**Background**
Operators of substations and plant rooms send people round every day to read meters and feel for hot joints. They want a small wheeled inspection robot with cameras on a mast to do these rounds and return to its dock. Their own workshops have hand tools and little else. The maker is a small robotics firm with an assembly hall. Its suppliers do casting, forging, machining, gear cutting, sheet work, tube bending, welding, extrusion, moulding, thermoforming, printing, composites, coating and electronics.

**Goals**
- Read meters in colour and see heat, from at least 600 mm above the floor, in any direction and up to the zenith.
- Return to a meter within 0.2 degrees, with torque to spare for a 0.5 kg lamp beside a camera.
- Patrol at 1.2 m/s for five hours on a charge, at 24 V and about 140 W on average.
- Turn round within a 1 m circle, and move sideways to a cabinet.
- Climb, and park on, ramps of 15 degrees.
- Notice obstacles, and stop before an open cable trench.

**Constraints**
- 50 robots a year; making cost below €20,000 each.
- At most 900 mm long, 750 mm wide and 900 mm high, with wheels and cameras in any position.
- Mass 60 kg.
- 90 mm of clearance between the wheels.
- IP54, for wet yards.
- Floors are hard and slightly uneven. A kerb struck square at full speed must not disable the robot.
- An emergency stop that halts all motion, and a way to push a dead robot.
- The docks have two sprung contacts, 96 mm apart and 300 mm above the floor, which meet the robot's front.
- Battery, wheels and covers must come off with hand tools, without disturbing the cameras.

## Design

### What the rounds ask of the machine

The groups add up to 4 × (3.9 + 3.3) for wheels and legs, 26.4 for the frame, 7.5 for the battery and 5.7 for the head: 68 kg. That is over the target, so I size everything for 68 kg.

- **Ramp:** 68 × 9.81 × sin 15° × 0.125 m / 4 = 5.4 N m per wheel.
- **Stopping:** from 1.5 m/s in 300 mm is 3.75 m/s², or 8 N m per wheel.
- **Kerb:** I estimate 150 N/mm for a tyre and 313 N/mm for the structure behind it, together 101 N/mm. Two front wheels at 1.5 m/s then take 0.75 × √(68 × 202,000) = 2.8 kN each. That would squeeze a tyre by 19 mm, but only 18 stand above the rim's lips: it bottoms first, and the blow lies between 2.8 kN and the 4.9 of a rigid tyre. This load governs the frame.
- **Energy:** 140 W for five hours is 700 Wh.

### Turning in a metre without scraping the tyres

| Question | Choice | Alternative, and why it loses |
|---|---|---|
| Turning | four steered, driven wheels | Skid steering can't go sideways. Dragging the tyres round asks up to 0.7 × 667 N × 0.237 m = 111 N m; the motors' peak gives 98 |
| Camera height | fixed leaning mast | A lifting mast adds guides and seals; 600 mm doesn't need it |
| Head drives | steppers with worms | Servos with brakes cost more, and a worm holds without power |
| Uneven floor | hollow-celled tyres | A rocking axle follows the floor better, but adds joints and mass to a robot that is too heavy |
| Covers | printed sections | Moulds for large panels would be paid off by only 50 robots a year |

The wheels stand 474 mm apart lengthwise and 410 mm across. Each turns about a vertical axis through its own middle, so a straight push on the tyre doesn't twist the steering. A turning tyre sweeps a radius of about 127 mm. The belly box's corner lies 137 mm from that axis, and this limits the box's length.

### A wheel that holds its motor, brake and sensors

A gearless 200 W motor sits in each wheel. It gives 6 N m, 15 at peak, and 115 rpm is 1.5 m/s. A brake of 8 N m closes without power and holds the 5.4 N m of the ramp. Drum and cover turn on two sealed bearings on a fixed hollow axle.

One inboard leg carries the axle. A fork round the wheel would add width and block the wheel's removal. The leg's face clears the tyre by 8 mm, and its arm passes 5 mm above the tread. Five screws from outside release the wheel from the closed motor.

### Steering that carries the kerb blow

A 100 W servo of 0.32 N m drives a 50:1 strain wave reducer: 16 N m before losses, against the reducer's rated 12. Scrubbing a standing tyre takes about 0.7 × 167 N × 0.024 m = 3 N m.

The shaft runs in two tapered roller bearings, back to back, whose load centres lie about 30 mm apart. The kerb puts 2.8 × 164 / 30 = 15 kN on the upper one, which bears 32 at rest, and about 18 on the lower, which bears 44. At 4.9 kN they would take 27 and 32. A clamp without play joins shaft and drive disc, so the encoder on the disc reads the leg itself.

The base plate is 10 mm thick, 4 in three pockets over the battery, and 20 at the four ears and their roots, where the wheels' loads enter.

### Pointing the cameras and leaving them there

Both cameras share one tilt shaft, 671 mm above the floor. Each axis has a 60:1 worm: 0.25 N m × 60 × 0.38 = 5.7 N m at the joint. A 0.5 kg lamp 100 mm from the tilt axis asks 0.5. Backlash of 0.04 mm at 30 mm radius is 0.08 degrees. Each worm's bracket slides and stands on a picked shim, so the mesh can be reset after wear. A slip ring lets the pan turn endlessly. A wiper clears the zoom camera's window.

### Materials and processes for fifty a year

| Pieces | Material | Process, and what it asks |
|---|---|---|
| Base plate | aluminium 6061-T6 | laser-cut blank; underside milled in one set-up |
| Legs, steering housings, pan base, head body | 6061-T6 | milled or turned; the head's two hub seats are bored in line |
| Axles, steering shafts | stainless steel 420 | turned, hardened, ground on the seats |
| Wheels | aluminium A356 | sand-cast; windows widen toward the face |
| Tyres | natural rubber | pressed; tapered pins form the cells |
| Steering collars and caps | ASA | injection moulded; walls lean 1 degree |
| Belly box, tray, liners, rack, mast walls | aluminium 5052-H32 | laser and brake, 2 or 3 mm; the mast is welded |
| Shells, bumpers, tail panel | PA12 | powder printed, mostly 3 mm walls; each shell bonded from three sections |
| Worms; worm wheels | steel 42CrMo4; phosphor bronze | turned; hobbed |
| Camera housings | aluminium 6063-T6 | extruded, then cut back |

The cost aim decides the plastics. Collars and caps are needed 200 times a year, which can pay for moulds. The shells can't.

### Power, sensing and a safe stop

I buy motors, reducers, brakes, bearings, drivers, computer, lidar and camera cores. A 24 V, 30 Ah pack lies low between the wheels. Two copper plates of 56 × 26 mm meet the dock's contacts.

The red button works a two-channel relay, which cuts the drives and closes the brakes while computer and cameras stay on. A 24 V socket in the tail opens the brakes of a dead robot.

The lidar watches the front and sides. Two lasers meet the floor 450 mm ahead of the front tyres' contact with it.

### Cables through every joint

Each wheel's cable leaves by the hollow axle, climbs the leg and passes up through the steering shaft. Its loose cores twist over about 450 mm for the 95 degrees to either side. Its 13 mm plug passes the axle nut, so a closed motor can be changed. Power and data climb inside the mast to the slip ring.

### Building it, and opening it again

Base plate, side walls and belly box come first, then the corners with their hub motors, and last the wheels. Electronics, tail panel and mast follow. The head is tried on the bench and goes on as a unit. The black shell follows, then the white one, which slides forward until its seven hooks catch. Both come off with mast and head in place. With the wheels straight, the pack slides out rearward once its cowl and plug are off. At 7.5 kg it could break a foot, so after 90 mm an ear on its tray meets a screw in the belly box's floor; pack and tray then still balance 12 mm inside the box's edge. The screw comes out from below, and from there both hands must carry the pack.

### Against the brief

The changes named below aren't in the model yet: it still has shallow tyres, a battery with hardly any reserve and an undivided tail panel, and it lacks the sensors for edges and obstacles behind and beside the robot.

| Target | Verdict |
|---|---|
| Size in any position | met: 792 × 664 × 789 mm; 524 wide with wheels straight |
| 1 m circle, sideways travel | met: 880 mm with the wheels' swing; wheels turn 95 degrees |
| 90 mm clearance | met: 100 at the motor covers' hubs, 105 at the legs, 145 under the belly's screw heads |
| 60 kg | missed: about 68. The excess is more than the whole battery weighs, and the kerb leaves the base plate no strength to give up: will the buyer accept 68 kg? |
| 1.2 m/s | met: 1.5 |
| 15 degree ramp | parking met: the brakes hold 8 N m against 5.4. Climbing to be tested: the slope takes 5.4 of 6 N m, and rolling drag most of the rest |
| Five hours at 140 W | 720 Wh / 140 W = 5.1 h; thin, to be tested. The first 3% of ageing takes the spare, so the pack must grow or the draw fall |
| Camera height and view | met: 671 mm, endless pan, tilt 90 degrees either way. Colour zoom and thermal camera are provided; reading meters is to be tested |
| 0.2 degrees, lamp | mesh gives 0.08, whole head to be tested; lamp torque met |
| Trench and obstacles | forward: 450 mm of warning against 300 of braking, to be tested, as are lidar and sonars on obstacles ahead. Missed behind and beside: nothing looks down there, so the robot only creeps, and can still creep over an edge. The steering caps also hide low things close beside it from the lidar. Before release it needs sensors that find edges and obstacles behind and beside it, and stop it in time; their number, places and reach have to be worked out |
| Kerb | missed on the estimate: 235 MPa in the base plate at 2.8 kN against a yield of 240, and the bottoming tyre passes on more. It needs a deeper tyre on a smaller rim, or a stronger plate; then blow and stress must be worked out anew and tested |
| IP54 | to be tested; the battery bay drains, and what it holds is sealed. The electronics bay has two air openings below, with only mesh against spray; if water passes, they need baffles |
| Stop, dead robot | provided; to be tested |
| Dock contacts | met: 96 mm apart, 300 mm up |
| Hand-tool service | met for battery, wheels and both shells; missed for the tail panel, which surrounds the mast and comes off only after it. Before release the panel must be divided at the mast, with a sealed joint, so that its parts come away past it. The mast leans about 8 mm above the panel's two front posts, so how the parts are held and drawn out there has to be worked out |
| €20,000 | not costed; quotes for all pieces and the cost of assembly must be added up before release. Printed shells, worm drives and folded sheet serve it |

One more weak spot remains. With only the tyres as springs, a floor twisted by more than about 4 mm can unload a wheel. This stays open: I have to ask the buyer how uneven the floors are, and worse ones call for softer tyres or a rocking axle.

design.py (build123d, millimetres) builds the pieces and their assembly, and ends with product, the parts list, where each made piece names the folder of its shop programs. Its other words: bodies: what moves as one, the first standing still; joins: how the copies of a body hold; joints: a tree, each at 0 in the pose drawn; couples: gears, screws, belts and cables; rolls: how it runs on the floor; cables: drawn only; order: each copy with the way it comes from, and how far; show: about six seconds of the product at work; along: threaded on before the wire is fixed; yearly: how many are made in a year; spec: the ratings, loads, sizes and flows of such a product; drives: what moves each axis; tools: tool points with their payload. Part 1 of 5:

FILE: design.py
"""Four-wheel steered inspection robot with a lidar and a pan-tilt camera head on a slanted mast."""

import math
from functools import cache

from build123d import *


# ---- Axes
HALF_BASE, HALF_TRACK, WHEEL_R = 237, 205, 125
PAN_X, PAN_POSE = -140, 7
TILT_X, TILT_Z, TILT_POSE = -31, 671, 30
STEER_RANGE, STEER_RATIO = 95, 50
CLEAR = {3: 3.4, 4: 4.5, 5: 5.5, 6: 6.6}  # clearance holes, ISO 273
PITCH = {3: 0.5, 4: 0.7, 5: 0.8, 6: 1}
THREAD_DEPTH = {3: 8, 4: 10, 5: 12, 6: 13}  # of blind holes
COUNTERBORE = {4: 8, 6: 11}
WALL = 3  # of the shells, caps and bumpers
TIGHT, SLIP = 0.007, 0.03  # on the radius: interference of a bearing's seat, and play of a pilot
K5, G6 = 0.01, -0.01  # on the diameter, ISO 286: a shaft that is pressed into a bearing, and one that slides in
GASKET_T = 0.8  # 1 mm sheet, squeezed by a fifth
LEAD = 0.5  # lead-in chamfer
LAND = 1  # a printed bevel ends this thick
CORNER_R = WALL / 2  # inside corners of the mouldings
DOWEL_SLOT = (5, 4.02)  # length and width; it takes the second dowel of a pair, and points at the first

# ---- Wheel and hub motor; z runs outward along the axle from the middle of the tyre
TYRE_HALF, TREAD_BLOCKS, TREAD_DEPTH = 36, 48, 2.5
CELL_R, CELL_D, CELL_FLOOR = 113, 7, 24  # the tyre's hollow cells, open toward the leg
RIM_SEAT, RIM_LIP, RIM_INSIDE, RIM_FACE, RIM_BACK, LIP_W = 103, 107, 97, 35, -34, 3
SPOKES, SPOKE_BACK = 5, 22
VALLEY_FLOOR, WHEEL_SEAT, WHEEL_SEAT_R, PILOT_FLOOR = 30, 25, 54, 30.5
FORK_WINDOW = [(58, 0, 3), (110, -36, 3), (110, 36, 3)]  # corners rounded for the sand
SPOKE_WINDOW = [(49, -5, 3), (66, -13, 10), (108, -17, 3), (108, 17, 3), (66, 13, 10), (49, 5, 3)]
VALLEY = [(28, 0, 1.5), (46, -10, 1.5), (46, 10, 1.5)]
DRUM_R, DRUM_BORE, DRUM_FLOOR, DRUM_MOUTH, DRUM_HUB = 80, 69, 17, -28, 23
DRUM_WAIST, DRUM_FLANGE, DRUM_BOSS = 74, -14, 47
STACK, STATOR_TEETH, MAGNETS = (-15, 9), 27, 30
WHEEL_SCREW_R, COVER_SCREW_R, BRAKE_SCREW_R = 40, 74.5, 26
COVER_T, COVER_BEARING, COVER_HUB, COVER_RECESS = 4, -32, (-40, -20), (25, 64)
SPIGOT_END, O_RING_GROOVE, DRUM_END = -21.5, (-26.2, -23.4), 30
AXLE_END, AXLE_SHOULDER, AXLE_TIP, AXLE_FLATS, AXLE_BORE, AXLE_FLOOR = -70, -41, 27, 14, 8, -6
AXLE_THREAD, STATOR_Z, KEY_FLOOR = 16, -2, 7.5
AXLE_SEATS = (20 + G6, 22.04, 17 + G6)  # cover bearing, stator, drum bearing
WHEEL_FIT = 0.015  # on the radius, ISO 286 P7: the C3 bearings' outer rings stay tight in a warm hub
HUB_SHIM, END_PLAY = 0.5, 0.1  # the shim is picked to leave this play between the wheel bearings
AXLE_STEP = DRUM_FLOOR - END_PLAY - HUB_SHIM
WHEEL_CABLE, CABLE_BEND, CABLE_RISE = 6, 18, -6  # diameter, radius, and where it leaves the axle
BRAKE_R, BRAKE_Z, BRAKE_GAP, ARMATURE_T = (19, 38.5), (2.5, 13), 0.3, 3  # a shim under the magnet sets the gap
BRAKE_SPRING_R, BRAKE_SPRING_T, RIVET_ROOM, BRAKE_LEAD = (21, 31), 0.3, (6, 2), (16, 28)
AXLE_SLOT, AXLE_KEY = (-11, 16, 7), (7, 14, 6)  # middle, length, width
END_TURNS = 4  # how far the coils stand out from the stack
HALL_R, HALL_ARC, HALL_Z, HALL_PLUG = (27, 62.5), 110, -20, (33, 122)  # the plug by radius and angle
HALL_POST, HALL_POST_R, HALL_POST_ANGLES = 6, 42, (50, 90, 130)
HALL_SHIM = 0.5  # picked with a depth gauge, from the axle's collar to the read head, before the cover goes on
LATCH_R, LATCH_ANGLES = 60.3, [(slot + 0.5) * 360 / STATOR_TEETH for slot in (3, 6, 9)]  # 120 electrical degrees apart
ENCODER_RING, POLE_PAIRS, POLE_PAIR = (50.06, 72, 4.7), 50, 4  # its face runs 0.5 from the read head
TRACK_R = POLE_PAIRS * POLE_PAIR / (2 * math.pi)
BOARD_T, RAIL_VOLTS = 1.6, 24  # the regulator holds this from a pack of 20 to 29.2 V

# ---- Leg and steering unit; z from the floor on the steering axis, +y toward the body
LEG_FACE, LEG_T, LEG_W, LEG_FOOT = 44, 16, 76, 22
NUT_WELL, NUT_FLOOR = 30, 10  # the axle nut's recess, and the plate left under it
WHEEL_PLUG, WHEEL_PLUG_AT = (WHEEL_CABLE, 13, 24), (78, 196)  # it passes the axle nut and the shaft's liner
PLUG_NOSE, DRIVER_PLUG, CLIP_PEG = 6, (13, 16), (5, 6)
WHEEL_CLIP_AT = [(0, WHEEL_PLUG_AT[1] + WHEEL_PLUG[2] / 2)]
ARM_Z, ARM_T, ARM_RECESS = 255, 14, 1.5
CABLE_GROOVE, GROOVE_DEPTH = (32, 80, 8), 9  # middle, length, width
KNEE_SCREWS = [(x, LEG_FACE + LEG_T / 2) for x in (-29, -14, 14, 29)]
KNEE_DOWELS, DOWEL = [(x, LEG_FACE + LEG_T / 2) for x in (-21.5, 21.5)], (4, 16)
DOWEL_DEPTH = DOWEL[1] / 2 + 1
GUARD_SCREWS, GUARD_DEPTH = [(-21, 225), (21, 225), (-19, 160), (19, 160)], 30
FLANGE_R, FLANGE_SCREW_R, SHAFT_BORE, SHAFT_LINER_Z = 32, 25, 16, (272, 330)
# Tapered roller bearings 32006 and 32005, back to back: bore, outside, width, width of the cup. They bear 44 and 32 kN at rest.
LOWER_BEARING, UPPER_BEARING, RACE_ANGLE = (30, 55, 17, 13), (25, 47, 15, 11.5), 16
STEERING_SEAL, SEAL_Z, LOWER_BEARING_Z, UPPER_BEARING_Z = (42, 65, 7), 277.5, 285, 307
CUP_SEAT_Z, NUT_Z = LOWER_BEARING_Z + LOWER_BEARING[2], UPPER_BEARING_Z + UPPER_BEARING[2]
CAGE_ROOM, WEB_BORE = (49, 3), 41.5  # between the cups, to the bearings' abutment sizes: their cages stand out here
CUP_FIT = 0.024  # on the radius: a cup's interference in aluminium
SHAFT_SEATS = [(STEERING_SEAL[0], SEAL_Z - 1, LOWER_BEARING_Z - LEAD), (LOWER_BEARING[0] + G6, LOWER_BEARING_Z, CUP_SEAT_Z + 1),
               (UPPER_BEARING[0] + G6, UPPER_BEARING_Z - 1, NUT_Z - 1)]  # diameter, from, to
SHAFT_THREAD, SHAFT_NECK, SHAFT_TOP = 25, 23, 350
NOTCH_Z, NOTCH_FACE, SLIT_W = (329.5, 338.5), -5.5, 6.2
CLAMP, CLAMP_Z, CLAMP_SCREW, KEY_HOLE = (20, 40, 10), 339.5, (-7, 15), 9.5  # the screw by its seat
KEY_SPOT = (13, -34.5)  # the key hole's spot face: diameter and floor
CLAMP_MIDDLE = CLAMP_Z + CLAMP[2] / 2
HOUSING_R, HOUSING_FLANGE, HOUSING_TOP, HOUSING_SCREW_R = 37, (52, 8), 358, 46.5
HOUSING_WINDOW, SENSOR_Z = (334, 22, 15), 352  # middle, length, width
DISC_Z, DISC_T, DISC_R, DISC_SCREW_R = 351, 6, 20, 14.5
DISC_SPIGOT, DISC_PILOT, DISC_PIN = (14, 10.5), (10, 3), (6, 12)  # diameters and lengths
DISC_PIN_ROOT, DISC_PIN_Z = -2.5, 346
REDUCER_R, REDUCER_T, REDUCER_PILOT, REDUCER_FLOAT = 41, 24, 54, 0.2
MOTOR_SCREW_R = 35  # 60 mm servo flange: pilot 50, four holes on 70
MOTOR_SHAFT, MOTOR_KEY = (14, 13), 5  # diameter and length; key to DIN 6885, centre hole DIN 332-D M5
GENERATOR_BORE, GENERATOR_T, GENERATOR_HUB = 14.02, 8, (21, 3.5)  # the hub's closed end, by diameter and thickness
GENERATOR_Z = REDUCER_T - MOTOR_SHAFT[1]
STOP_ANGLE, STOP_PIN, STOP_Z, STOP_ROOT = 100, (5, 14), 272.5, 22.5
SKIRT_R, SKIRT_Z = 33.5, 270
COLLAR_R, COLLAR_Z, COLLAR_ARM = 66, (284, 298, 337.5), (46, 76.5)
SHUT_OFF, MOUTH_FOOT, MOUTH_DEPTH = 3, 42.2, 2  # the collar's mouth: lean of its sides, half width at the sill, depth
SILL_Z = 287.7
MOUTH_TOP = MOUTH_FOOT + (COLLAR_Z[2] - SILL_Z) * math.tan(math.radians(SHUT_OFF))
CAP_R, CAP_TOP_R, CAP_Z, CAP_SCREW_R = 57, 43, (341, 403, 416), 60.5
COLLAR_SCREWS, PAD_SCREWS = [(-45, 0), (45, 0)], [(-26, 62), (26, 62)]  # the collar's: under the ear's ring, and its pad

# ---- Frame
PLATE_Z, PLATE_T, PLATE_HALF, EAR_HALF, EAR_RELIEF = 298, 10, 128, 41, 8
PLATE_TOP = PLATE_Z + PLATE_T
PLATE_PLAN = [(-364, 75, 4), (-290, 75, 2), (-290, PLATE_HALF, 4), (336, PLATE_HALF, 6), (378, 64, 6)]
PAD_Z, PAD_INNER, PAD_ENDS = PLATE_Z - PLATE_T, 70, (170, 290)
PAD_PLAN = [(HALF_BASE - EAR_HALF, HALF_TRACK - 20, 3), (HALF_BASE - EAR_HALF, 160, 12), (PAD_ENDS[0], 135, 3),
            (PAD_ENDS[0], PAD_INNER, 35), (245, PAD_INNER, 25), (PAD_ENDS[1], 135, 3), (HALF_BASE + EAR_HALF, 160, 12),
            (HALF_BASE + EAR_HALF, HALF_TRACK - 20, 3)]
PLATE_POCKETS, POCKET_DEPTH = [(-104, -16, -22, 56), (16, 78, -22, 56), (-46, 46, -58, -28)], 6  # over the battery
SHEET_T, SHEET_R = 2, 2
BELLY_X, BELLY_Y, BELLY_Z, BELLY_LIP, BELLY_POST = 122, 130, 150, 25, 31
BELLY_SCREWS = [(x, y) for x in (-100, 0, 100) for y in (-113, 113)]
DOOR_HALF, DOOR_SCREWS = 113, [(y, z) for y in (-107, 107) for z in (172, 274)]
COWL_DEPTH, COWL_HALF, COWL_FOOT, COWL_TOP = 76, 54, 97, 285
HATCH, HATCH_AT = (146, 52), (-4, 200)
HATCH_SCREWS = [(x, z) for x in (-65, 65) for z in (-17, 17)]
BATTERY, BATTERY_SCREWS = (210, 186, 124), [(-60, 215), (60, 215)]
TRAY_TIP, HANDLE = (12, 5), (18, 20, 36, 5)  # length and rise of the tip; the handle's foot, width, height and screw seat
TRAY_EAR, TRAY_CATCH = (70, 86, 112), (-22.5, 105)  # the ear's ends and reach, and the screw that it meets after 90 mm
RAIL_X, RAIL_Y, RAIL_FOOT, RAIL_SCREWS = (-119, 88), 80, 18, [(-90, 70), (60, 70)]
FUSE_PANEL_X, FUSE_PANEL_Y, FUSE_PANEL_TOP = (-62, 62), (-126, -99), 230
FUSE_PANEL_SCREWS = [(-48, -119), (48, -119)]
CHARGE_HOLES = [(-62, 266), (62, 266)]
LINER_X, LINER_Y, LINER_FOOT, LINER_TOP, LINER_WINDOW = (-290, 304), 124, 106, 355, (48, 316, 330)
LINER_SCREWS, FOOT_TOP = [(x, y) for x in (-283, -180, 180, 290) for y in (-113, 113)], PLATE_TOP + SHEET_T
FOAM, FOAM_GAP, FOAM_W = 3, 2, 5  # foam tape: free and squeezed thickness, width
WIDE_FOAM, SIDE_FOAM, POD_FOAM, SIDE_SEAL_Z, SIDE_SEAL_X = 10, 4, 6.4, 342, 293
LIDAR_X, LIDAR_Z, LIDAR_R, LIDAR_H, LIDAR_PINS = 246, 395, 54.5, 81, (-32, 32)
LIDAR_LEAD, LIDAR_O_RING, PLINTH_DRAINS = (0, 20), 80, (20, 140)  # the drains by their angles
BRIDGE_TOP, BRIDGE_HALF, BRIDGE_FOOT, BRIDGE_L = 389, 42, 74, 80
BRIDGE_SCREWS = [(x, y) for x in (-28, 28) for y in (-66, 66)]
RACK_Z, RACK_T, RACK_POSTS = 365, 3, [(x, y) for x in (-76, 76) for y in (-112, 112)]
RACK_PLAN = [(-152, 96, 6), (-100, 96, 6), (-86, 119, 6), (112, 119, 6), (128, 102, 6), (146, 102, 6)]
RACK_CABLE_HOLE = (-42, 34)
RACK_WINDOW = [(-60, -106, 6), (60, -106, 6), (60, -46, 6), (53, -38, 6), (53, -26, 6), (-60, -26, 6)]
# bought boxes: length, width, height, and where they stand
DRIVER, DRIVERS_AT = (100, 64, 28), [(142, -62), (142, 62), (-142, -62), (-142, 62)]
BREAKER, BREAKER_AT = (36, 24, 22), (30, 200)  # on the fuse panel, by x and z
FUSE_BLOCK, FUSE_AT = (56, 26, 22), (-28, 200)
CONTACTOR, CONTACTOR_AT = (58, 52, 47), (0, 14)
SAFETY_RELAY, SAFETY_AT = (76, 23, 48), (0, 76)
IMU, IMU_AT = (30, 16, 14), (-150, 0)
COMPUTER, COMPUTER_AT = (150, 130, 50), (62, 40)
ROUTER, ROUTER_AT = (76, 64, 26), (-104, -48)
CONVERTER, CONVERTER_AT = (76, 64, 30), (-104, 48)
REGULATOR, REGULATOR_AT = (76, 64, 30), (104, -68)
# The two pit lasers look 30 degrees down and 22 outward: each meets the floor 450 ahead of a front tyre
PIT_AT, PIT_YAW, PIT_DIP, PIT_LASER = (278, 36), 22, 30, (18, -30, 20)  # the barrel's thread, and its ends from the bracket
PIT_BRACKET, PIT_EYE, PIT_SCREWS, PIT_LEAD = (22, 52, 30), 36, [(13, -8), (13, 8)], (-52, 0)  # foot, leg, width
CONTROL_BOARD, CONTROL_AT, BOARD_POST = (120, 76), (0, -66), 8
CONTROL_SOCKETS = {"supply": (-12, 31), "converter": (-28, 31), "head": (-43, 31), "coil": (4, 31), "fan": (18, 31),
                   "safety": (42, 31), "inertial": (-42, -31), "release": (-28, -31), "computer": (-42, -18),
                   "left pit": (42, -18), "right pit": (42, -31), "left sonar": (26, -18), "right sonar": (26, -31),
                   "front CAN": (53, 11), "rear CAN": (-53, 11)}
FAN_AT, OUTLET_AT, GUARD_T, FAN_SCREWS = (321, 0), (-200, 0), 2, [(x, y) for x in (-25, 25) for y in (-25, 25)]
LOOM_HOLE, SUPPLY_HOLE, KEY_LEAD_HOLE = (97, 0), (70, -97), (-72, 92)
SONAR_SOCKETS, SENSOR_THREAD, SENSOR_ELBOW = [(304, -88), (304, 88)], (8, 17), (18, 15.5)  # IEC 61076-2-104: M8 x 1
CHARGE_PLUG, CHARGE_PLUG_AT = (4, 10, 20), (323, 62, 291)  # cable, diameter, length of a half
CHARGE_CLIP_AT = [(CHARGE_PLUG_AT[0] - CHARGE_PLUG[2] / 2, side * CHARGE_PLUG_AT[1]) for side in (-1, 1)]
TAIL_PLUG, TAIL_PLUG_AT = (6.4, 13, 20), (-165, 104, 346)
BATTERY_PLUG, PLUG_Z = (40, 14, 26), 200

# ---- Shells: each facet by three points of its plane, on the left side
# Each shell is bonded from three sections that fit the printer
BLACK_SIDE = [(0, 140, 246), (100, 140, 246), (0, 122, 431)]
BLACK_FACETS = [
    BLACK_SIDE,
    [(0, 122, 431), (100, 122, 431), (0, 90, 442)],  # shoulder band
    [(107, 122, 431), (302, 129, 356), (309, 95, 390)],  # its slope to the nose
    [(0, 0, 442), (100, 0, 442), (0, 50, 442)],
    [(112, 0, 442), (178, 0, 433), (178, 50, 433)],
    [(178, 0, 433), (309, 0, 390), (309, 50, 390)],
    [(309, 0, 390), (357, 0, 366), (357, 50, 366)],
    [(357, 0, 366), (384, 0, 337), (384, 50, 337)],
    [(309, 95, 390), (380, 70, 336), (340, 131, 334)],  # corner facet
    [(340, 131, 300), (384, 66, 300), (384, 66, 330)],
    [(384, 0, 300), (384, 50, 300), (384, 0, 330)]]
BLACK_PROFILE = [(-62, 246), (104, 246), (142, 306), (178, 343), (290, 343), (296, PLATE_TOP), (400, PLATE_TOP), (400, 460), (-36, 460),
                 (-116, 352)]
BONNET_SEAM, SEAM_INSET = 107, 3.5
TROUGH_Z, TROUGH_FLOOR, TROUGH_RIM = (391, 445), [(180, 52), (200, 72), (330, 80)], [(122, 62), (160, 92), (330, 104)]
NOSE_LUGS, FLANK_LUG, PLINTH_R = [(364, -58), (364, 58)], (133, 113), 61
NOSE_SEAL = [(304, 127), (335.5, 127), (377, 63.7)]  # outer edges of the foam tapes, on the left side
DECK_SEAL = [(-49, 121), (-42, 84), (101, 84)]
ROOF_OPENING, ROOF_Z = (95, 78), 442  # the black shell's opening under the deck: its front edge and half width
# The deck's hooks, by the edge that each catches, its middle and its width: three at the opening's front, and two a side under tabs
FRONT_HOOKS = [(ROOF_OPENING[0], y, 14) for y in (-58, 0, 58)]
SIDE_HOOKS = [(x, y, 8) for x in (-28, 34) for y in (-73.5, 73.5)]
HOOK_LEG, HOOK_T, HOOK_LAND, HOOK_RAMP, HOOK_PLAY, TAB_L = 6.5, 3.5, 3, (2, 1), 0.5, 16
TAIL_SEAL = [(-290.5, 131), (-374, 131), (-374, 89), (-365, 89)]
WHITE_SIDE = [(0, 146, 250), (100, 146, 250), (0, 128, 436)]
TAIL_AT, TAIL_SLOPE = (-221, 0, 436), 25
TAIL = Plane(TAIL_AT).rotated((0, -TAIL_SLOPE, 0))
DECK_Z = 454
WHITE_FACETS = [
    WHITE_SIDE,
    [(0, 128, 436), (100, 128, 436), (0, 64, DECK_Z)],
    [(0, 0, DECK_Z), (100, 0, DECK_Z), (0, 50, DECK_Z)],
    [(90, 0, DECK_Z), (90, 37, DECK_Z), (118, 0, 446)],
    [(73, 64, DECK_Z), (90, 37, DECK_Z), (98, 92, 446)],
    [TAIL.from_local_coords(p) for p in ((0, 0, 0), (100, 0, 0), (0, 100, 0))]]
WING_FACE = [(-372, 363), (-196, 358), (-171, 346), (-115, 250), (-51, 250), (-109, 352), (-32, 470), (-372, 470)]
WING_EDGE = [(-374, 347), (-199, 347), (-179, 337), (-125, 246), (-42, 246), (-101, 352), (-24, 470), (-374, 470)]
WING_PROUD = 5.7
DECK_PLAN = [(-390, 160), (-88, 160), (-12, 92), (98, 92), (118, 50)]
TRAY, TRAY_DEPTH = [(-108, 58, 8), (68, 58, 8), (82, 34, 8)], 5
WELL_RIM, WELL_FLOOR, WELL_DEPTH = [(-200, 92), (-156, 92), (-130, 126), (0, 121), (52, 60)], [(-200, 90), (-150, 90), (-126, 102),
                                                                                               (-8, 100), (35, 55)], 16.5
LABEL = [(-204, 378), (-99, 378), (-99, 431), (-204, 431)]
WING_SCREW, WING_SEAT, WING_POST, SHELF_Z = (-97, 258), 142.5, (-356, 120), 345
WING_RIB, RIB_DEPTH = [(-374, 347), (-117, 347), (-117, 352), (-113.5, 357), (-374, 357)], 9.4
ANTENNAS, ANTENNA_Z, ANTENNA_TOP = [(-261, -77), (-261, 77)], 404, 528
STOP_BUTTON, POWER_BUTTON = (-89, -75), (-145, -64)
KEY_SWITCH, RELEASE_SOCKET, PANEL_T = (-89, 75), (-145, 64), 5
PANEL_POSTS = [(x, side * y) for x, y in ((-316, 60), (-282, 99), (-219, 40)) for side in (-1, 1)]
BUMPER_PLAN, BUMPER_Z = [(322, 142), (338, 153), (372, 153), (405, 86)], (277, 332)
BUMPER_LUGS, TAIL_LUGS = [(350, -80), (360, -20), (360, 20), (350, 80)], [(-350, -66), (-350, 66)]
CONTACT, CONTACTS_AT, CONTACT_SCREWS = (56, 26, 3), [(-48, 300), (48, 300)], (-14, 14)
STUD_ROOM, STUD_NUT, LUG_T, LUG_DROP = 13, 3.2, 0.8, 9  # each contact's terminal
SONAR_AT = (386, 124.5, 308)
TAIL_CHEEK = [(-384, SHELF_Z), (-384, 334), (-371, 298), (-359, 288), (-346, 298), (-334, 330), (-334, SHELF_Z)]

# ---- Mast
MAST_HALF, MAST_T, MAST_KNEE, MAST_SLOPE = 50, 3, (-352, 401), 43.5
MAST_FRONT, MAST_FOOT_T, MAST_TOP, MAST_CAP_T = [(-232, 411), (-92, 559)], 10, 567, 8
MAST_CAP = (-186, -90)
MAST_APRON, MAST_PLUG = 390, 20
MAST_SCREWS = [(x, y) for x in (-330, -262) for y in (-28, 28)]

# ---- Pan and tilt; x and y from the pan axis, z from the floor
NECK_W, NECK_TOP = 96, 598
NECK_SCREWS, NECK_DOWELS = [(x, y) for x in (-26, 26) for y in (-31, 31)], [(0, -38), (0, 38)]
NECK_FOOT_H, NECK_HOLLOW, NECK_BORE = 3, 62, 28.05
SPINDLE_Z, SPINDLE_FLANGE, SPINDLE_TOP, SPINDLE_SCREW_R, SPINDLE_BORE = 586, 592, 627, 20, 12
SLIP_RING, SLIP_RING_SCREW_R, STEM_D, STEM_FLATS, STEM_Z = (22, 40), 17, 8, 7, (648, 656)
PAN_BEARINGS, PAN_SEAT_TOP, PAN_WHEEL_SCREW_R = (605, 618), 625, 9.2
PAN_BOSS, PAN_SEAT, PAN_SHOULDER = 44, 37.04, 33  # the seat has play for retaining compound
HEAD_X, HEAD_HALF, HEAD_Z, HEAD_WALL, HEAD_FLOOR, HEAD_CORNER, HEAD_CHAMFER = (-121, 73), 68, (600, 694 - GASKET_T), 4, 606, 14, 4
LID_Z, LID_CHAMFER, LID_SLOPE = (694, 712), (22, 24), 30  # chamfer: at the front, at the sides
LID_SCREWS = [(x, y) for x in (-114.5, 66.5) for y in (-54, 54)]
MODULE, WHEEL_TEETH, WORM_D, WORM_L, TOOTH_W = 1, 60, 16, 24, 8
BACKLASH = 0.04  # set at each mesh's tightest place by moving the worm's bracket: 0.08 degrees at the cameras
WORM_CENTRES, WHEEL_TIP_R = (MODULE * WHEEL_TEETH + WORM_D) / 2, MODULE * (WHEEL_TEETH / 2 + 1)
LEAD_ANGLE = math.degrees(math.atan(MODULE / WORM_D))
WORM_Z, TILT_WHEEL_Y = TILT_Z - WORM_CENTRES, 42
BRACKET_FLOOR, BRACKET_PILOT, BRACKET_SEAT, BRACKET_EYE, WORM_BEARING_X = 6, 22.1, 16.04, 14, -26
BRACKET_WALLS, BRACKET_SCREWS = [(-28, -21), (27, 31)], [(-2, 15), (18, 15)]
BRACKET_DOWELS, BRACKET_DOWEL, STEPPER_L = [(8, -4), (8, 15)], (3, 10), 40
BRACKET_SLIDE, BRACKET_SHIM = 0.5, 0.5  # its way to either side, and its shim, which is picked from 0.2 to 0.8
NEMA17 = [(x, y) for x in (-15.5, 15.5) for y in (-15.5, 15.5)]  # NEMA 17: M3 on a 31 square, pilot 22
HUB_R, HUB_T, HUB_PILOT, HUB_SEAT, HUB_SCREW_R = 28, 8, 37, 37.04, 23.5
TILT_RANGE, TILT_STOP_R, TILT_PIN, STOP_GROOVE = 90, 17.3, (3, 12), (4, 3, 93)  # the groove's width, depth and half angle
HEAD_BOARD_PLAN, HEAD_POST = (-6, 60, -52, 34), 45
HEAD_POSTS = [(55.5, -47.5), (55.5, 29.5), (24, 29.5), (37, -47.5)]
HEAD_SOCKETS = {"mast power": (32, 6), "mast data": (36, -4), "tilt": (7, 28), "pan": (7, -46), "zoom": (16, 15), "thermal": (16, -13),
                "wiper": (39, 29)}

# ---- Cameras; x along the line of sight from the tilt axis, y from the middle of the housing
CAMERA_Y, CAMERA_W, CAMERA_Z, CAMERA_X, CAMERA_CORNER = 127, 80, (-38, 52), (-77, 88), 8
FRONT_CAP_X, CHIN_Z, CHIN_R, REAR_CAP_T = 44, -30, 22, 5
CHIN_EDGE = 59  # the cap's floor ends square here, inside the housing
BROW_Z, HORN_X, ROOF_NOTCH = 50, 55, (27, 44)  # the roof's notch, by half width and floor
CAMERA_PORTS = [(y, z) for y in (-34, 34) for z in (-32, 46)]
CAMERA_LABEL, LABEL_DEPTH = [(-70, -25, 3.5), (34, -25, 3.5), (34, 19, 3.5), (-70, 19, 3.5)], 0.6
FLANGE_T, CAMERA_SCREW_R, CAMERA_PILOT = 10.5, 18, 20.1
SHIELD_X, SHIELD_GAP, SHIELD_SKIRT = (-102, 97), 5, 21
SHIELD_SCREWS = [(x, y) for x in (-67, 52) for y in (-21, 21)]
CHIN_SCREWS = [(72, -20), (72, 20)]
THERMAL_Z, ZOOM_Z = 6, 12
SLED_Z, SLED_SCREWS, CORE_SCREWS = -20, [(-15, -4), (15, -4)], [(-10, 0), (25, 0)]
WIPER_T, WIPER_SHAFT, WIPER_FLATS, WIPER_SET = 0.5, 5, 3, 2  # set 2 degrees toward the glass, the arm presses with 1.4 N
WIPER_Z, WIPER_PARK, SERVO_SCREWS = -19, 54, (-15, 15)  # at either end of its way, arm and blade lie beside the glass
WIPER_L, WIPER_W, WIPER_RISE, WIPER_CRANK, BLADE_L = 31, 5, 9, (7, 22, 3), 35  # the crank's two bends, and its drop
BLADE_LUG, WIPER_PAD = (2, 7), (5.5, 11)  # width and length
BEZEL_T, BEZEL_HALF, BEZEL_SCREWS = 4, 39.5, [(y, z) for y in (-32, 32) for z in (-22, 42)]

TOP, SIDE, END = Plane.XY, Plane.XZ, Plane.YZ


# ---- Ways of drawing
def outline(corners, plane=TOP):
    """A face through corners (x, y), or (x, y, radius) where they are rounded."""
    with BuildSketch(plane) as sketch:
        Polygon(*[c[:2] for c in corners], align=None)
        for x, y, radius in (c for c in corners if len(c) > 2 and c[2]):
            fillet(sketch.vertices().sort_by_distance((x, y, 0))[0], radius)
    return sketch.sketch


def rectangle(x0, x1, y0, y1, radius=0):
    return [(x0, y0, radius), (x1, y0, radius), (x1, y1, radius), (x0, y1, radius)]


def both_sides(corners):
    """Corners on the +y side, from rear to front, with their mirror images."""
    return [(c[0], -c[1], *c[2:]) for c in corners] + corners[::-1]


def circle_of(count, radius, start=0):
    angles = [math.radians(start + 360 * k / count) for k in range(count)]
    return [(radius * math.cos(a), radius * math.sin(a)) for a in angles]


def shifted(places, by):
    return [(x + by[0], y + by[1]) for x, y in places]


def strip(line, thickness, radius):
    """The corners of a bent strip that lies to the left of a line; radius is the inside one."""
    points = [Vector(*p) for p in line]
    normals = [(b - a).normalized().rotate(Axis.Z, 90) for a, b in zip(points, points[1:])]
    near, far = [], []
    for point, before, after in zip(points, normals[:1] + normals, normals + normals[-1:]):
        other, turn = point + (before + after) * (thickness / (1 + before.dot(after))), before.cross(after).Z
        radii = (0, 0) if abs(turn) < 1e-6 else (radius + thickness, radius) if turn > 0 else (radius, radius + thickness)
        near.append((point.X, point.Y, radii[0]))
        far.append((other.X, other.Y, radii[1]))
    return near + far[::-1]


def prism(corners, start, end, plane=TOP, mode=Mode.ADD):
    return extrude(outline(corners, plane.offset(start)), amount=end - start, dir=plane.z_dir, mode=mode)


def pocket(corners, start, end, plane=TOP):
    prism(corners, start, end, plane, Mode.SUBTRACT)


def tapered(first, start, second, end, plane=TOP, mode=Mode.ADD):
    return loft([outline(first, plane.offset(start)), outline(second, plane.offset(end))], ruled=True, mode=mode)


def turned(profile, mode=Mode.ADD):
    """Revolves (radius, z) corners about z."""
    revolve(outline(profile, SIDE), Axis.Z, mode=mode)


def bosses(places, d, start, end, plane=TOP, mode=Mode.ADD):
    with Locations(*[plane.location * Pos(x, y, (start + end) / 2) for x, y in places]):
        Cylinder(d / 2, abs(end - start), mode=mode)


def holes(places, d, start, end, plane=TOP):
    bosses(places, d, start, end, plane, Mode.SUBTRACT)


def tapped(places, d, mouth, end, plane=TOP):
    """Blind threads from mouth to end, drilled two pitches deeper."""
    holes(places, d, mouth, end, plane)
    holes(places, d - PITCH[d], mouth, end + math.copysign(2 * PITCH[d], end - mouth), plane)


def countersunk(places, d, mouth, end, plane=TOP):
    """Clearance holes for ISO 10642 screws, whose heads lie flush with the mouth."""
    holes(places, CLEAR[d], mouth, end, plane)
    flip = Rot(0 if end < mouth else 180, 0, 0)
    with Locations(*[plane.location * Pos(x, y, mouth) * flip for x, y in places]):
        Cone(d / 2, 1.12 * d, 0.62 * d, align=(Align.CENTER, Align.CENTER, Align.MAX), mode=Mode.SUBTRACT)


def lead_in(places, d, mouth, end, plane=TOP):
    """Chamfers the mouths of holes that run from mouth toward end."""
    flip = Rot(0 if end < mouth else 180, 0, 0)
    with Locations(*[plane.location * Pos(x, y, mouth) * flip for x, y in places]):
        Cone(d / 2, d / 2 + LEAD, LEAD, align=(Align.CENTER, Align.CENTER, Align.MAX), mode=Mode.SUBTRACT)


def reamed(places, d, mouth, end, plane=TOP):
    """Blind dowel holes, 1 mm deeper than the dowel's end."""
    holes(places, d, mouth, end + math.copysign(1, end - mouth), plane)


def slot(middle, length, width, across=0):
    """The corners of a slot along the second axis."""
    return rectangle(across - width / 2, across + width / 2, middle - length / 2, middle + length / 2, width / 2 - 0.25)


def dowel_slot(pair):
    """The slot round the second of two dowels: it clocks the piece, and leaves their distance free."""
    first, second = (Vector(*p) for p in pair)
    with BuildSketch() as sketch, Locations(second):
        SlotOverall(*DOWEL_SLOT, rotation=(second - first).get_angle(Vector(1, 0)))
    return sketch.sketch


def ears(box):
    """The two screw holes of a bought box."""
    return [(0, side * (box[1] / 2 + 5)) for side in (-1, 1)]


def board_holes(size):
    return [(x * (size[0] / 2 - 4.5), y * (size[1] / 2 - 4.5)) for x in (-1, 1) for y in (-1, 1)]


AXIS = [(0, 0)]
CORNERS = [Pos(x * HALF_BASE, y * HALF_TRACK) * Rot(0, 0, 90 + 90 * y) for x in (1, -1) for y in (-1, 1)]
WHEEL_SCREWS, COVER_SCREWS = circle_of(SPOKES, WHEEL_SCREW_R), circle_of(6, COVER_SCREW_R)
BRAKE_SCREWS, FLANGE_SCREWS = circle_of(3, BRAKE_SCREW_R, 30), circle_of(6, FLANGE_SCREW_R)
BRAKE_RIVETS, SLIP_RING_SCREWS = circle_of(3, BRAKE_SCREW_R, 90), circle_of(2, SLIP_RING_SCREW_R, 45)
HOUSING_SCREWS, MOTOR_SCREWS = circle_of(4, HOUSING_SCREW_R, 45), circle_of(4, MOTOR_SCREW_R, 45)
DISC_SCREWS, CAP_SCREWS = circle_of(6, DISC_SCREW_R), circle_of(6, CAP_SCREW_R, 180)[:4]
SPINDLE_SCREWS, PAN_WHEEL_SCREWS = circle_of(4, SPINDLE_SCREW_R), circle_of(3, PAN_WHEEL_SCREW_R)
HALL_POSTS = [circle_of(1, HALL_POST_R, angle)[0] for angle in HALL_POST_ANGLES]
HUB_SCREWS, CAMERA_SCREWS = circle_of(4, HUB_SCREW_R, 45), circle_of(4, CAMERA_SCREW_R, 45)


def spread(places, frames=CORNERS):
    """Where places that are drawn on each of some frames lie in plan."""
    return [tuple((frame * Pos(x, y)).position)[:2] for frame in frames for x, y in places]


PITS = [Pos(PIT_AT[0], side * PIT_AT[1], PLATE_Z) * Rot(0, 0, side * PIT_YAW) for side in (-1, 1)]
PLATE_BUSHES = [KEY_LEAD_HOLE, *spread([PIT_LEAD], PITS)]
PADS = [[(x * c[0], y * c[1], c[2]) for c in PAD_PLAN] for x in (1, -1) for y in (-1, 1)]
FUSE_SCREWS = [*shifted(ears(BREAKER), BREAKER_AT), *shifted(ears(FUSE_BLOCK), FUSE_AT)]
PLATE_BOXES = [*((DRIVER, place) for place in DRIVERS_AT), (CONTACTOR, CONTACTOR_AT), (SAFETY_RELAY, SAFETY_AT)]
BOX_SCREWS = [p for box, place in PLATE_BOXES for p in shifted(ears(box), place)] + shifted([(y, x) for x, y in ears(IMU)], IMU_AT)
RACK_BOXES = [(COMPUTER, COMPUTER_AT), (ROUTER, ROUTER_AT), (CONVERTER, CONVERTER_AT), (REGULATOR, REGULATOR_AT)]
RACK_SCREWS = [p for box, place in RACK_BOXES for p in shifted(ears(box), place)]
SHELL_SCREWS = [*both_sides([FLANK_LUG]), *NOSE_LUGS, *PANEL_POSTS, *TAIL_LUGS]
PLATE_THREADS = {
    3: shifted(board_holes(CONTROL_BOARD), CONTROL_AT),
    4: [*BOX_SCREWS, *RACK_POSTS, *spread(COLLAR_SCREWS), *LINER_SCREWS, *shifted(FAN_SCREWS, FAN_AT), *shifted(FAN_SCREWS, OUTLET_AT),
        *spread(PIT_SCREWS, PITS), *both_sides(RAIL_SCREWS), *shifted(BRIDGE_SCREWS, (LIDAR_X, 0))],
    5: [*spread(HOUSING_SCREWS), *BUMPER_LUGS]}
PLATE_SINKS = {4: SHELL_SCREWS, 6: MAST_SCREWS}


# ---- Wheel
def make_tyre():
    """Airless, stretched over the rim's lips: two rows of staggered blocks and two ring grooves. Its cells spring the robot."""
    bead = (RIM_BACK + LIP_W, RIM_FACE - LIP_W)
    with BuildPart() as tyre:
        turned([(RIM_SEAT, bead[0]), (RIM_LIP, bead[0]), (RIM_LIP, RIM_BACK), (112, -TYRE_HALF, 6), (122.5, 2 - TYRE_HALF, 8),
                (WHEEL_R, -14, 60),
                (WHEEL_R, 14, 60), (122.5, TYRE_HALF - 2, 8), (112, TYRE_HALF, 6), (RIM_LIP, RIM_FACE), (RIM_LIP, bead[1]),
                (RIM_SEAT, bead[1])])
        for z in (-9, 9):
            turned(rectangle(WHEEL_R - 1.5, WHEEL_R + 1, z - 1.25, z + 1.25), Mode.SUBTRACT)
        for side in (-1, 1):
            floor = [(WHEEL_R - TREAD_DEPTH, 0), (WHEEL_R - TREAD_DEPTH - 1, side * 24), (WHEEL_R - 7, side * (TYRE_HALF + 1))]
            groove = prism([*floor, (WHEEL_R + 2, floor[2][1]), (WHEEL_R + 2, 0)], -1.5, 1.5, SIDE, Mode.PRIVATE)
            with PolarLocations(0, TREAD_BLOCKS, side * 90 / TREAD_BLOCKS):
                add(groove, mode=Mode.SUBTRACT)
        drafted(circle_of(TREAD_BLOCKS, CELL_R, 90 / TREAD_BLOCKS), CELL_D, CELL_FLOOR, -TYRE_HALF - 1, Mode.SUBTRACT)
    return tyre.part


def grown(corners, by):
    """A convex outline with rounded corners, moved outward all round."""
    ring = [c[:2] for c in corners]
    moved = strip([ring[-1], *ring, ring[0]], -by, 0)[-2:len(ring) + 2:-1]
    return [(*m[:2], c[2] + by) for m, c in zip(moved, corners)]


def spoke_windows(mode=Mode.SUBTRACT):
    """Five forked spokes: the windows and valleys widen toward the face."""
    for corners, floor, flare, start in ((FORK_WINDOW, SPOKE_BACK - 3, 2, 0), (SPOKE_WINDOW, SPOKE_BACK - 3, 2, 36),
                                         (VALLEY, VALLEY_FLOOR, 7.5, 0)):
        window = tapered(corners, floor, grown(corners, flare), RIM_FACE + 0.5, mode=Mode.PRIVATE)
        with PolarLocations(0, SPOKES, start):
            add(window, mode=mode)


def make_wheel():
    """Cast rim and spokes, turned on the tyre seat and the back. Its screws are sunk in the valleys: it comes off the closed motor."""
    with BuildPart() as wheel:
        bosses(AXIS, 2 * RIM_INSIDE + 6, SPOKE_BACK, RIM_FACE)
        spoke_windows()
        turned([(RIM_INSIDE, SPOKE_BACK), (RIM_INSIDE + 2, RIM_BACK), (RIM_LIP - 1, RIM_BACK), (RIM_LIP - 1, RIM_BACK + LIP_W),
                (RIM_SEAT, RIM_BACK + LIP_W),
                (RIM_SEAT, RIM_FACE - LIP_W), (RIM_LIP, RIM_FACE - LIP_W), (RIM_LIP, RIM_FACE), (RIM_INSIDE + 2, RIM_FACE)])
        holes(AXIS, 2 * DRUM_HUB, SPOKE_BACK, PILOT_FLOOR)
        holes(AXIS, 2 * WHEEL_SEAT_R, SPOKE_BACK, WHEEL_SEAT)
        countersunk(WHEEL_SCREWS, 5, VALLEY_FLOOR, WHEEL_SEAT)
    return wheel.part


def make_drum():
    """The motor's cup: it takes the magnet ring, a 6003 bearing and the brake's spring, and carries the wheel on its boss."""
    pilot, seat, shoulder, stop, face = DRUM_HUB - SLIP, 17.5 - WHEEL_FIT, DRUM_FLOOR + 10, STACK[1] + 1, SPOKE_BACK - 0.5
    with BuildPart() as drum:
        turned([(DRUM_BORE + 1, DRUM_MOUTH), (DRUM_R - LEAD, DRUM_MOUTH), (DRUM_R, DRUM_MOUTH + LEAD), (DRUM_R, DRUM_FLANGE),
                (DRUM_WAIST, DRUM_FLANGE + 3), (DRUM_WAIST, face - 2), (DRUM_WAIST - 2, face), (DRUM_BOSS, face), (DRUM_BOSS, WHEEL_SEAT),
                (pilot, WHEEL_SEAT), (pilot, DRUM_END - LEAD), (pilot - LEAD, DRUM_END), (0, DRUM_END), (0, shoulder + 1),
                (15, shoulder + 1), (15, shoulder), (seat, shoulder), (seat, DRUM_FLOOR + LEAD), (seat + LEAD, DRUM_FLOOR),
                (DRUM_BORE - 3, DRUM_FLOOR), (DRUM_BORE - 3, stop), (DRUM_BORE, stop), (DRUM_BORE, DRUM_MOUTH + 1.5)])
        tapped(COVER_SCREWS, 4, DRUM_MOUTH, DRUM_MOUTH + THREAD_DEPTH[4])
        holes(WHEEL_SCREWS, 5, DRUM_FLOOR, WHEEL_SEAT)
        holes(BRAKE_SCREWS, 3, DRUM_FLOOR, WHEEL_SEAT)
        holes(BRAKE_RIVETS, RIVET_ROOM[0], DRUM_FLOOR, DRUM_FLOOR + RIVET_ROOM[1])
    return drum.part


def make_motor_cover():
    """Closes the drum: spigot with an O-ring groove, seats for a 6004 bearing and a 20 x 35 lip seal."""
    (low, high), (hub, rim), (near, far) = COVER_HUB, COVER_RECESS, O_RING_GROOVE
    back, spigot, groove, seat = DRUM_MOUTH - COVER_T, DRUM_BORE - SLIP, DRUM_BORE - 1.5, 21 - WHEEL_FIT
    with BuildPart() as cover:
        turned([(17.5, low), (hub - 1, low), (hub, low + 1), (hub, back), (DRUM_R - LEAD, back), (DRUM_R, back + LEAD),
                (DRUM_R, DRUM_MOUTH),
                (spigot, DRUM_MOUTH), (spigot, near), (groove, near), (groove, far), (spigot, far), (spigot, SPIGOT_END - LEAD),
                (spigot - LEAD, SPIGOT_END), (rim, SPIGOT_END), (rim, DRUM_MOUTH), (hub, DRUM_MOUTH), (hub, high), (seat + LEAD, high),
                (seat, high - LEAD), (seat, COVER_BEARING), (17.5, COVER_BEARING)])
        holes(COVER_SCREWS, CLEAR[4], back, DRUM_MOUTH)
    return cover.part


def make_axle():
    """Fixed and hollow: the cable leaves it by a slot, a key holds the stator, two flats hold it in the leg.
    The bearings' outer rings turn and are pressed; their inner rings stand still under the load and slide on."""
    stud, (cover, stator, drum), collar = AXLE_THREAD / 2, (d / 2 for d in AXLE_SEATS), COVER_HUB[1]
    with BuildPart() as axle:
        turned([(AXLE_BORE / 2, AXLE_END), (stud - 1, AXLE_END), (stud, AXLE_END + 1), (stud, AXLE_SHOULDER),
                (cover - 0.3, AXLE_SHOULDER), (cover, AXLE_SHOULDER + 1), (cover, collar),
                (12.5, collar), (12.5, STATOR_Z), (stator, STATOR_Z), (stator, AXLE_STEP - LEAD),
                (stator - LEAD, AXLE_STEP), (drum, AXLE_STEP), (drum, AXLE_TIP - LEAD), (drum - LEAD, AXLE_TIP), (0, AXLE_TIP),
                (0, AXLE_FLOOR),
                (AXLE_BORE / 2, AXLE_FLOOR)])
        for side in (-1, 1):
            pocket(rectangle(side * AXLE_FLATS / 2, side * 12, -12, 12), AXLE_END, AXLE_SHOULDER)
        pocket(slot(*AXLE_SLOT), -13, 0, SIDE)
        pocket(slot(*AXLE_KEY), -12, -KEY_FLOOR, SIDE)
    return axle.part


def make_potting():
    """Fills the axle's slot round the cable: it seals the motor and keeps the cable off the steel."""
    with BuildPart() as potting:
        prism(slot(*AXLE_SLOT), -11, 0, SIDE)
        bosses(AXIS, AXLE_BORE, CABLE_RISE - CABLE_BEND + 2, AXLE_FLOOR)
        with Locations(Pos(0, CABLE_BEND, CABLE_RISE - CABLE_BEND) * Rot(0, 90, 0)):
            Torus(CABLE_BEND, WHEEL_CABLE / 2, mode=Mode.SUBTRACT)
    return potting.part


def make_axle_key():
    with BuildPart() as key:
        prism(slot(*AXLE_KEY), -KEY_FLOOR - 6, -KEY_FLOOR, SIDE)
    return key.part


def make_wheel_stator():
    """27 laminated teeth on a spider with a keyed hub and a terminal block; three slots are notched for the Hall latches.
    The Hall board's three posts are faced in one chucking with the hub's seat."""
    with BuildPart() as stator:
        turned([(11, -2), (38, -2), (38, STACK[0]), (45.5, STACK[0]), (45.5, STACK[1]), (39, STACK[1]), (39, 2), (16.5, 2), (16.5, 15),
                (11, 15)])
        tooth = prism(both_sides([(44, 2), (59, 2), (59, 5.6), (61.2, 5.6)]), *STACK, mode=Mode.PRIVATE)
        with PolarLocations(0, STATOR_TEETH):
            add(tooth)
        prism(rectangle(-9, 9, 26, 36), -12, -2)
        bosses(HALL_POSTS, HALL_POST, HALL_Z + HALL_SHIM, STACK[0])
        tapped(HALL_POSTS, 3, HALL_Z + HALL_SHIM, HALL_Z + HALL_SHIM + THREAD_DEPTH[3])
        pocket(rectangle(-3, 3, 0, 13.8), -2, 15)
        holes([*BRAKE_SCREWS, BRAKE_LEAD], CLEAR[3], -2, 2)
        notch = prism(rectangle(LATCH_R - 0.75, 62, -2.05, 2.05), STACK[0], STACK[0] + 3, mode=Mode.PRIVATE)
        with Locations(*[Rot(0, 0, angle) for angle in LATCH_ANGLES]):
            add(notch, mode=Mode.SUBTRACT)
    return stator.part

def make_hall_latch():
    """TO-92S, facing the magnets across the air gap; its legs end on the Hall board"""
    with BuildPart() as latch:
        prism(rectangle(LATCH_R - 0.75, LATCH_R + 0.75, -2, 2), STACK[0], STACK[0] + 3)
        with Locations((LATCH_R, 0, HALL_Z)), GridLocations(0, 1.27, 1, 3):
            Box(0.4, 0.4, STACK[0] - HALL_Z, align=(Align.CENTER, Align.CENTER, Align.MIN))
    return latch.part


def make_wheel_winding():
    with BuildPart() as winding:
        with BuildPart(mode=Mode.PRIVATE) as coil:
            prism(rectangle(-4.8, 4.8, STACK[0] - END_TURNS, STACK[1] + END_TURNS, 3), 46, 58.5, END)
            pocket(rectangle(-2, 2, *STACK), 46, 58.5, END)
        with PolarLocations(0, STATOR_TEETH):
            add(coil.part)
        turned(rectangle(48, 51, STACK[1] + 1, STACK[1] + 3))
    return winding.part


def make_wheel_rotor():
    with BuildPart() as rotor:
        turned(rectangle(65, DRUM_BORE - 0.03, STACK[0] - 1, STACK[1] + 1))
        with Locations((0, 0, sum(STACK) / 2)), PolarLocations(63.8, MAGNETS):
            Box(3.4, 12, STACK[1] - STACK[0])
    return rotor.part


def make_brake_magnet():
    with BuildPart() as magnet:
        turned(rectangle(*BRAKE_R, *BRAKE_Z))
        holes(BRAKE_SCREWS, 3, BRAKE_Z[0], 10)
    return magnet.part


def make_brake_shim():
    with BuildPart() as shim:
        turned(rectangle(*BRAKE_R, 2, BRAKE_Z[0]))
        holes([*BRAKE_SCREWS, BRAKE_LEAD], CLEAR[3], 2, BRAKE_Z[0])
    return shim.part


def make_brake_spring():
    """A flat ring, screwed to the drum at three places and riveted to the armature between them: stiff in turning, soft along the axle."""
    with BuildPart() as spring:
        turned(rectangle(*BRAKE_SPRING_R, DRUM_FLOOR - BRAKE_SPRING_T, DRUM_FLOOR))
        holes([*BRAKE_SCREWS, *BRAKE_RIVETS], 3.1, BRAKE_Z[1], DRUM_FLOOR)
    return spring.part


def make_brake_armature():
    """Drawn released. It hangs on the spring by its rivets alone, clear of the screws' heads, and the magnet draws it across the gap."""
    face = BRAKE_Z[1] + BRAKE_GAP
    with BuildPart() as armature:
        turned(rectangle(*BRAKE_R, face, face + ARMATURE_T))
        holes(BRAKE_SCREWS, 7.5, face, face + ARMATURE_T)
        bosses(BRAKE_RIVETS, 6, face + ARMATURE_T, DRUM_FLOOR - BRAKE_SPRING_T)
        bosses(BRAKE_RIVETS, 3.1, face + ARMATURE_T, DRUM_FLOOR)
        bosses(BRAKE_RIVETS, 5, DRUM_FLOOR, DRUM_FLOOR + 1.2)
    return armature.part


def make_hall_board():
    """Curved board on the stator's posts, 1 mm clear of the coils: the read head looks at the ring, the plug at the stator's web."""
    with BuildPart() as board:
        revolve(outline(rectangle(*HALL_R, 0, BOARD_T), SIDE.rotated((0, 0, 90 - HALL_ARC / 2))), Axis.Z, HALL_ARC)
        holes(HALL_POSTS, 3.2, 0, BOARD_T)
    return board.part


# ---- Leg
LEG_BOTTOM = WHEEL_R - 20
LEG_OUTLINE = [(-LEG_W / 2, ARM_Z), (-LEG_W / 2, 220, 20), (-LEG_FOOT, LEG_BOTTOM, 8), (LEG_FOOT, LEG_BOTTOM, 8), (LEG_W / 2, 220, 20),
               (LEG_W / 2, ARM_Z)]
FORK_SIDE = [(AXLE_FLATS / 2 + 5, LEG_BOTTOM - 12, 3.5), (AXLE_FLATS / 2 + SLIP, LEG_BOTTOM + 3), (AXLE_FLATS / 2 + SLIP, WHEEL_R + 8, 3.5)]
LEG_FORK = FORK_SIDE + [(-c[0], *c[1:]) for c in FORK_SIDE[::-1]]  # its mouth is flared


def make_leg_plate():
    """Drawn lying flat: y is the height, z runs toward the wheel. The axle's flats sit in the fork, and its sunk nut keeps it there."""
    with BuildPart() as leg:
        prism(LEG_OUTLINE, -LEG_T, 0)
        pocket(LEG_FORK, -LEG_T, 0)
        holes([(0, WHEEL_R)], NUT_WELL, -LEG_T, -NUT_FLOOR)
        holes(GUARD_SCREWS, 4, -LEG_T, 0)
        holes(WHEEL_CLIP_AT, CLIP_PEG[0], -LEG_T, CLIP_PEG[1] + 1 - LEG_T)
        tapped([(x, -LEG_T / 2) for x, _ in KNEE_SCREWS], 6, -ARM_Z, THREAD_DEPTH[6] - ARM_Z, SIDE)
        reamed([(x, -LEG_T / 2) for x, _ in KNEE_DOWELS], DOWEL[0], -ARM_Z, DOWEL[1] / 2 - ARM_Z, SIDE)
    return leg.part


def make_leg_arm():
    """Reaches over the tyre. The shaft's flange sits in its recess, and the wheel cable runs in the groove below that.
    A reamed hole and a slot take the leg plate's dowels."""
    top, half = ARM_Z + ARM_T, LEG_W / 2
    with BuildPart() as arm:
        bosses(AXIS, LEG_W, ARM_Z, top)
        prism(rectangle(-half, half, 0, LEG_FACE + LEG_T), ARM_Z, top)
        holes(AXIS, 2 * FLANGE_R + 0.1, top - ARM_RECESS, top)
        pocket(slot(*CABLE_GROOVE), top - GROOVE_DEPTH, top)
        countersunk(FLANGE_SCREWS, 6, ARM_Z, top)
        holes(KNEE_SCREWS, CLEAR[6], ARM_Z, top)
        holes(KNEE_DOWELS[:1], DOWEL[0], ARM_Z, top)
        extrude(Pos(0, 0, ARM_Z) * dowel_slot(KNEE_DOWELS), amount=DOWEL_DEPTH, mode=Mode.SUBTRACT)
    return arm.part


def make_leg_guard():
    """Covers the axle nut and the wheel cable; drawn as the leg plate lies."""
    top, back = ARM_Z + ARM_T, -LEG_T - GUARD_DEPTH
    with BuildPart() as guard:
        prism([(-17.5, 107, 8), (17.5, 107, 8), (17.5, 142), (11, 152), (11, top + 1), (-11, top + 1), (-11, 152), (-17.5, 142)], back,
              -LEG_T)
        prism([(-24, 153, 3), (24, 153, 3), (27, 232, 3), (-27, 232, 3)], -LEG_T - WALL, -LEG_T)
        pocket([(-15, 109.5, 5), (15, 109.5, 5), (15, 141), (8.5, 151), (8.5, top - 1.5), (-8.5, top - 1.5), (-8.5, 151), (-15, 141)],
               back + 2.5, -LEG_T)
        holes(GUARD_SCREWS, CLEAR[4], back, 0)
    return guard.part


# ---- Steering unit
def steering_shaft_blank():
    """Slides up through the seal and both bearings' cones, whose play a nut takes up; bored through for the wheel's cable."""
    foot, bore, (seal, lower, upper) = ARM_Z + ARM_T - ARM_RECESS, SHAFT_BORE / 2, (d / 2 for d, _, _ in SHAFT_SEATS)
    neck, sleeve, socket, step = SHAFT_NECK / 2, CLAMP[0] / 2 - 0.02, DISC_SPIGOT[0] / 2, SHAFT_LINER_Z[1]
    with BuildPart() as blank:
        turned([(bore + 4.5, foot), (FLANGE_R - LEAD, foot), (FLANGE_R, foot + LEAD), (FLANGE_R, SEAL_Z - 1), (seal, SEAL_Z - 1),
                (seal, LOWER_BEARING_Z - LEAD), (seal - LEAD, LOWER_BEARING_Z), (lower, LOWER_BEARING_Z), (lower, SHAFT_SEATS[1][2]),
                (upper, SHAFT_SEATS[2][1]), (upper, NOTCH_Z[0] - 1), (neck, NOTCH_Z[0]), (neck, CLAMP_Z), (sleeve, CLAMP_Z),
                (sleeve, SHAFT_TOP - LEAD), (sleeve - LEAD, SHAFT_TOP), (socket + LEAD, SHAFT_TOP), (socket, SHAFT_TOP - LEAD),
                (socket, step + (bore - socket) * math.tan(math.radians(20))), (bore, step), (bore, foot + 4.5)])
    return blank.part


def make_steering_shaft():
    """The cable drops through the slit into a notch that clears it through the whole swing.
    A collar then draws the slit end shut on the drive disc's spigot."""
    with BuildPart() as shaft:
        add(steering_shaft_blank())
        pocket(rectangle(-15, 15, NOTCH_FACE, 15), *NOTCH_Z)
        pocket(rectangle(-SLIT_W / 2, SLIT_W / 2, 0, 15), NOTCH_Z[1], SHAFT_TOP)
        holes(FLANGE_SCREWS, 6, ARM_Z, SEAL_Z - 1)
        holes([(0, STOP_Z)], STOP_PIN[0], -FLANGE_R, -STOP_ROOT, SIDE)
    return shaft.part


def make_shaft_liner():
    """The wheel's cores lie loose in it; it stands a little proud of the notch and keeps them off its edge."""
    with BuildPart() as liner:
        turned(rectangle(SHAFT_BORE / 2 - 1, SHAFT_BORE / 2 + 0.03, *SHAFT_LINER_Z))
    return liner.part


def stop_gap():
    """What is milled from the housing's skirt: the stop pin swings in it and meets its two ends."""
    end = [Vector(STOP_PIN[0] / 2, r).rotate(Axis.Z, -STOP_ANGLE) for r in (20, 48)]
    half = [*((p.X, p.Y) for p in end), (46, 22), (22, 46)]
    return half + [(-x, y) for x, y in half[::-1]]


def make_steering_housing():
    """Drops into the base plate. The bearings' cups are pressed in against the web between them; the lower one carries the weight.
    The reducer centres itself on the shaft before it is screwed down, and a hole in the side leads to the clamp's screw."""
    flange_r, flange_top, seal, seal_top = HOUSING_FLANGE[0], PLATE_TOP + HOUSING_FLANGE[1], STEERING_SEAL[1] / 2, SEAL_Z + STEERING_SEAL[2]
    pilot, lower, upper = HOUSING_R - SLIP, LOWER_BEARING[1] / 2 - CUP_FIT, UPPER_BEARING[1] / 2 - CUP_FIT
    mouth, web, cage, cage_top = REDUCER_PILOT / 2 + REDUCER_FLOAT, WEB_BORE / 2, CAGE_ROOM[0] / 2, CUP_SEAT_Z + CAGE_ROOM[1]
    with BuildPart() as housing:
        turned([(seal + LEAD, SEAL_Z), (SKIRT_R, SEAL_Z), (SKIRT_R, SKIRT_Z), (pilot - LEAD, SKIRT_Z), (pilot, SKIRT_Z + LEAD),
                (pilot, PLATE_TOP), (flange_r, PLATE_TOP), (flange_r, flange_top),
                (REDUCER_R, flange_top), (REDUCER_R, HOUSING_TOP), (mouth + LEAD, HOUSING_TOP), (mouth, HOUSING_TOP - LEAD),
                (mouth, NUT_Z), (upper + LEAD, NUT_Z), (upper, NUT_Z - LEAD), (upper, UPPER_BEARING_Z), (web, UPPER_BEARING_Z),
                (web, cage_top), (cage, cage_top), (cage, CUP_SEAT_Z), (lower, CUP_SEAT_Z),
                (lower, seal_top + LEAD), (lower + LEAD, seal_top), (seal, seal_top), (seal, SEAL_Z + LEAD)])
        pocket(stop_gap(), SKIRT_Z, SEAL_Z)
        holes(HOUSING_SCREWS, CLEAR[5], PLATE_TOP, flange_top)
        tapped(MOTOR_SCREWS, 5, HOUSING_TOP, HOUSING_TOP - THREAD_DEPTH[5])
        pocket(slot(*HOUSING_WINDOW), -45, -25, SIDE)
        holes([(0, SENSOR_Z)], 6, 20, 45, END)
        holes([(CLAMP_SCREW[1], CLAMP_MIDDLE)], KEY_HOLE, -45, -17, END)
        holes([(CLAMP_SCREW[1], CLAMP_MIDDLE)], KEY_SPOT[0], -45, KEY_SPOT[1], END)
    return housing.part


DISC_PIN_AT = [(0, DISC_PIN_Z - DISC_Z)]


def drive_disc_blank():
    spigot, tip, pilot, top = DISC_SPIGOT[0] / 2 - 0.015, -DISC_SPIGOT[1], DISC_PILOT[0] / 2 - 0.015, DISC_T + DISC_PILOT[1]
    with BuildPart() as blank:
        turned([(0, tip), (spigot - LEAD, tip), (spigot, tip + LEAD), (spigot, 0), (DISC_R - LEAD, 0), (DISC_R, LEAD), (DISC_R, DISC_T),
                (pilot, DISC_T), (pilot, top - LEAD), (pilot - LEAD, top), (0, top)])
    return blank.part


def make_drive_disc():
    """Piloted and screwed on the reducer's output; its rim takes the encoder's magnet ring. The clamp holds its spigot in the shaft
    with 40 N m, so that the encoder reads the leg itself, and a pin that lies in the shaft's slit clocks it."""
    with BuildPart() as disc:
        add(drive_disc_blank())
        countersunk(DISC_SCREWS, 4, 0, DISC_T)
        reamed(DISC_PIN_AT, DISC_PIN[0], -DISC_SPIGOT[0] / 2, -DISC_PIN_ROOT, SIDE)
    return disc.part


def make_clamp_collar():
    (bore, outside, width), (seat, y) = CLAMP, CLAMP_SCREW
    with BuildPart() as collar:
        turned(rectangle(bore / 2, outside / 2, 0, width))
        pocket(rectangle(-0.75, 0.75, 0, outside), 0, width)
        holes([(y, width / 2)], 5, 0, outside, END)
        holes([(y, width / 2)], CLEAR[5], seat, 0, END)
        holes([(y, width / 2)], 8.8, -outside, seat, END)
    return collar.part


def make_reducer_case():
    with BuildPart() as case:
        turned([(23, -2), (REDUCER_PILOT / 2 - SLIP, -2), (REDUCER_PILOT / 2 - SLIP, 0), (REDUCER_R, 0), (REDUCER_R, REDUCER_T),
                (25, REDUCER_T), (25, 9), (23, 9)])
        holes(MOTOR_SCREWS, CLEAR[5], 0, REDUCER_T)
    return case.part
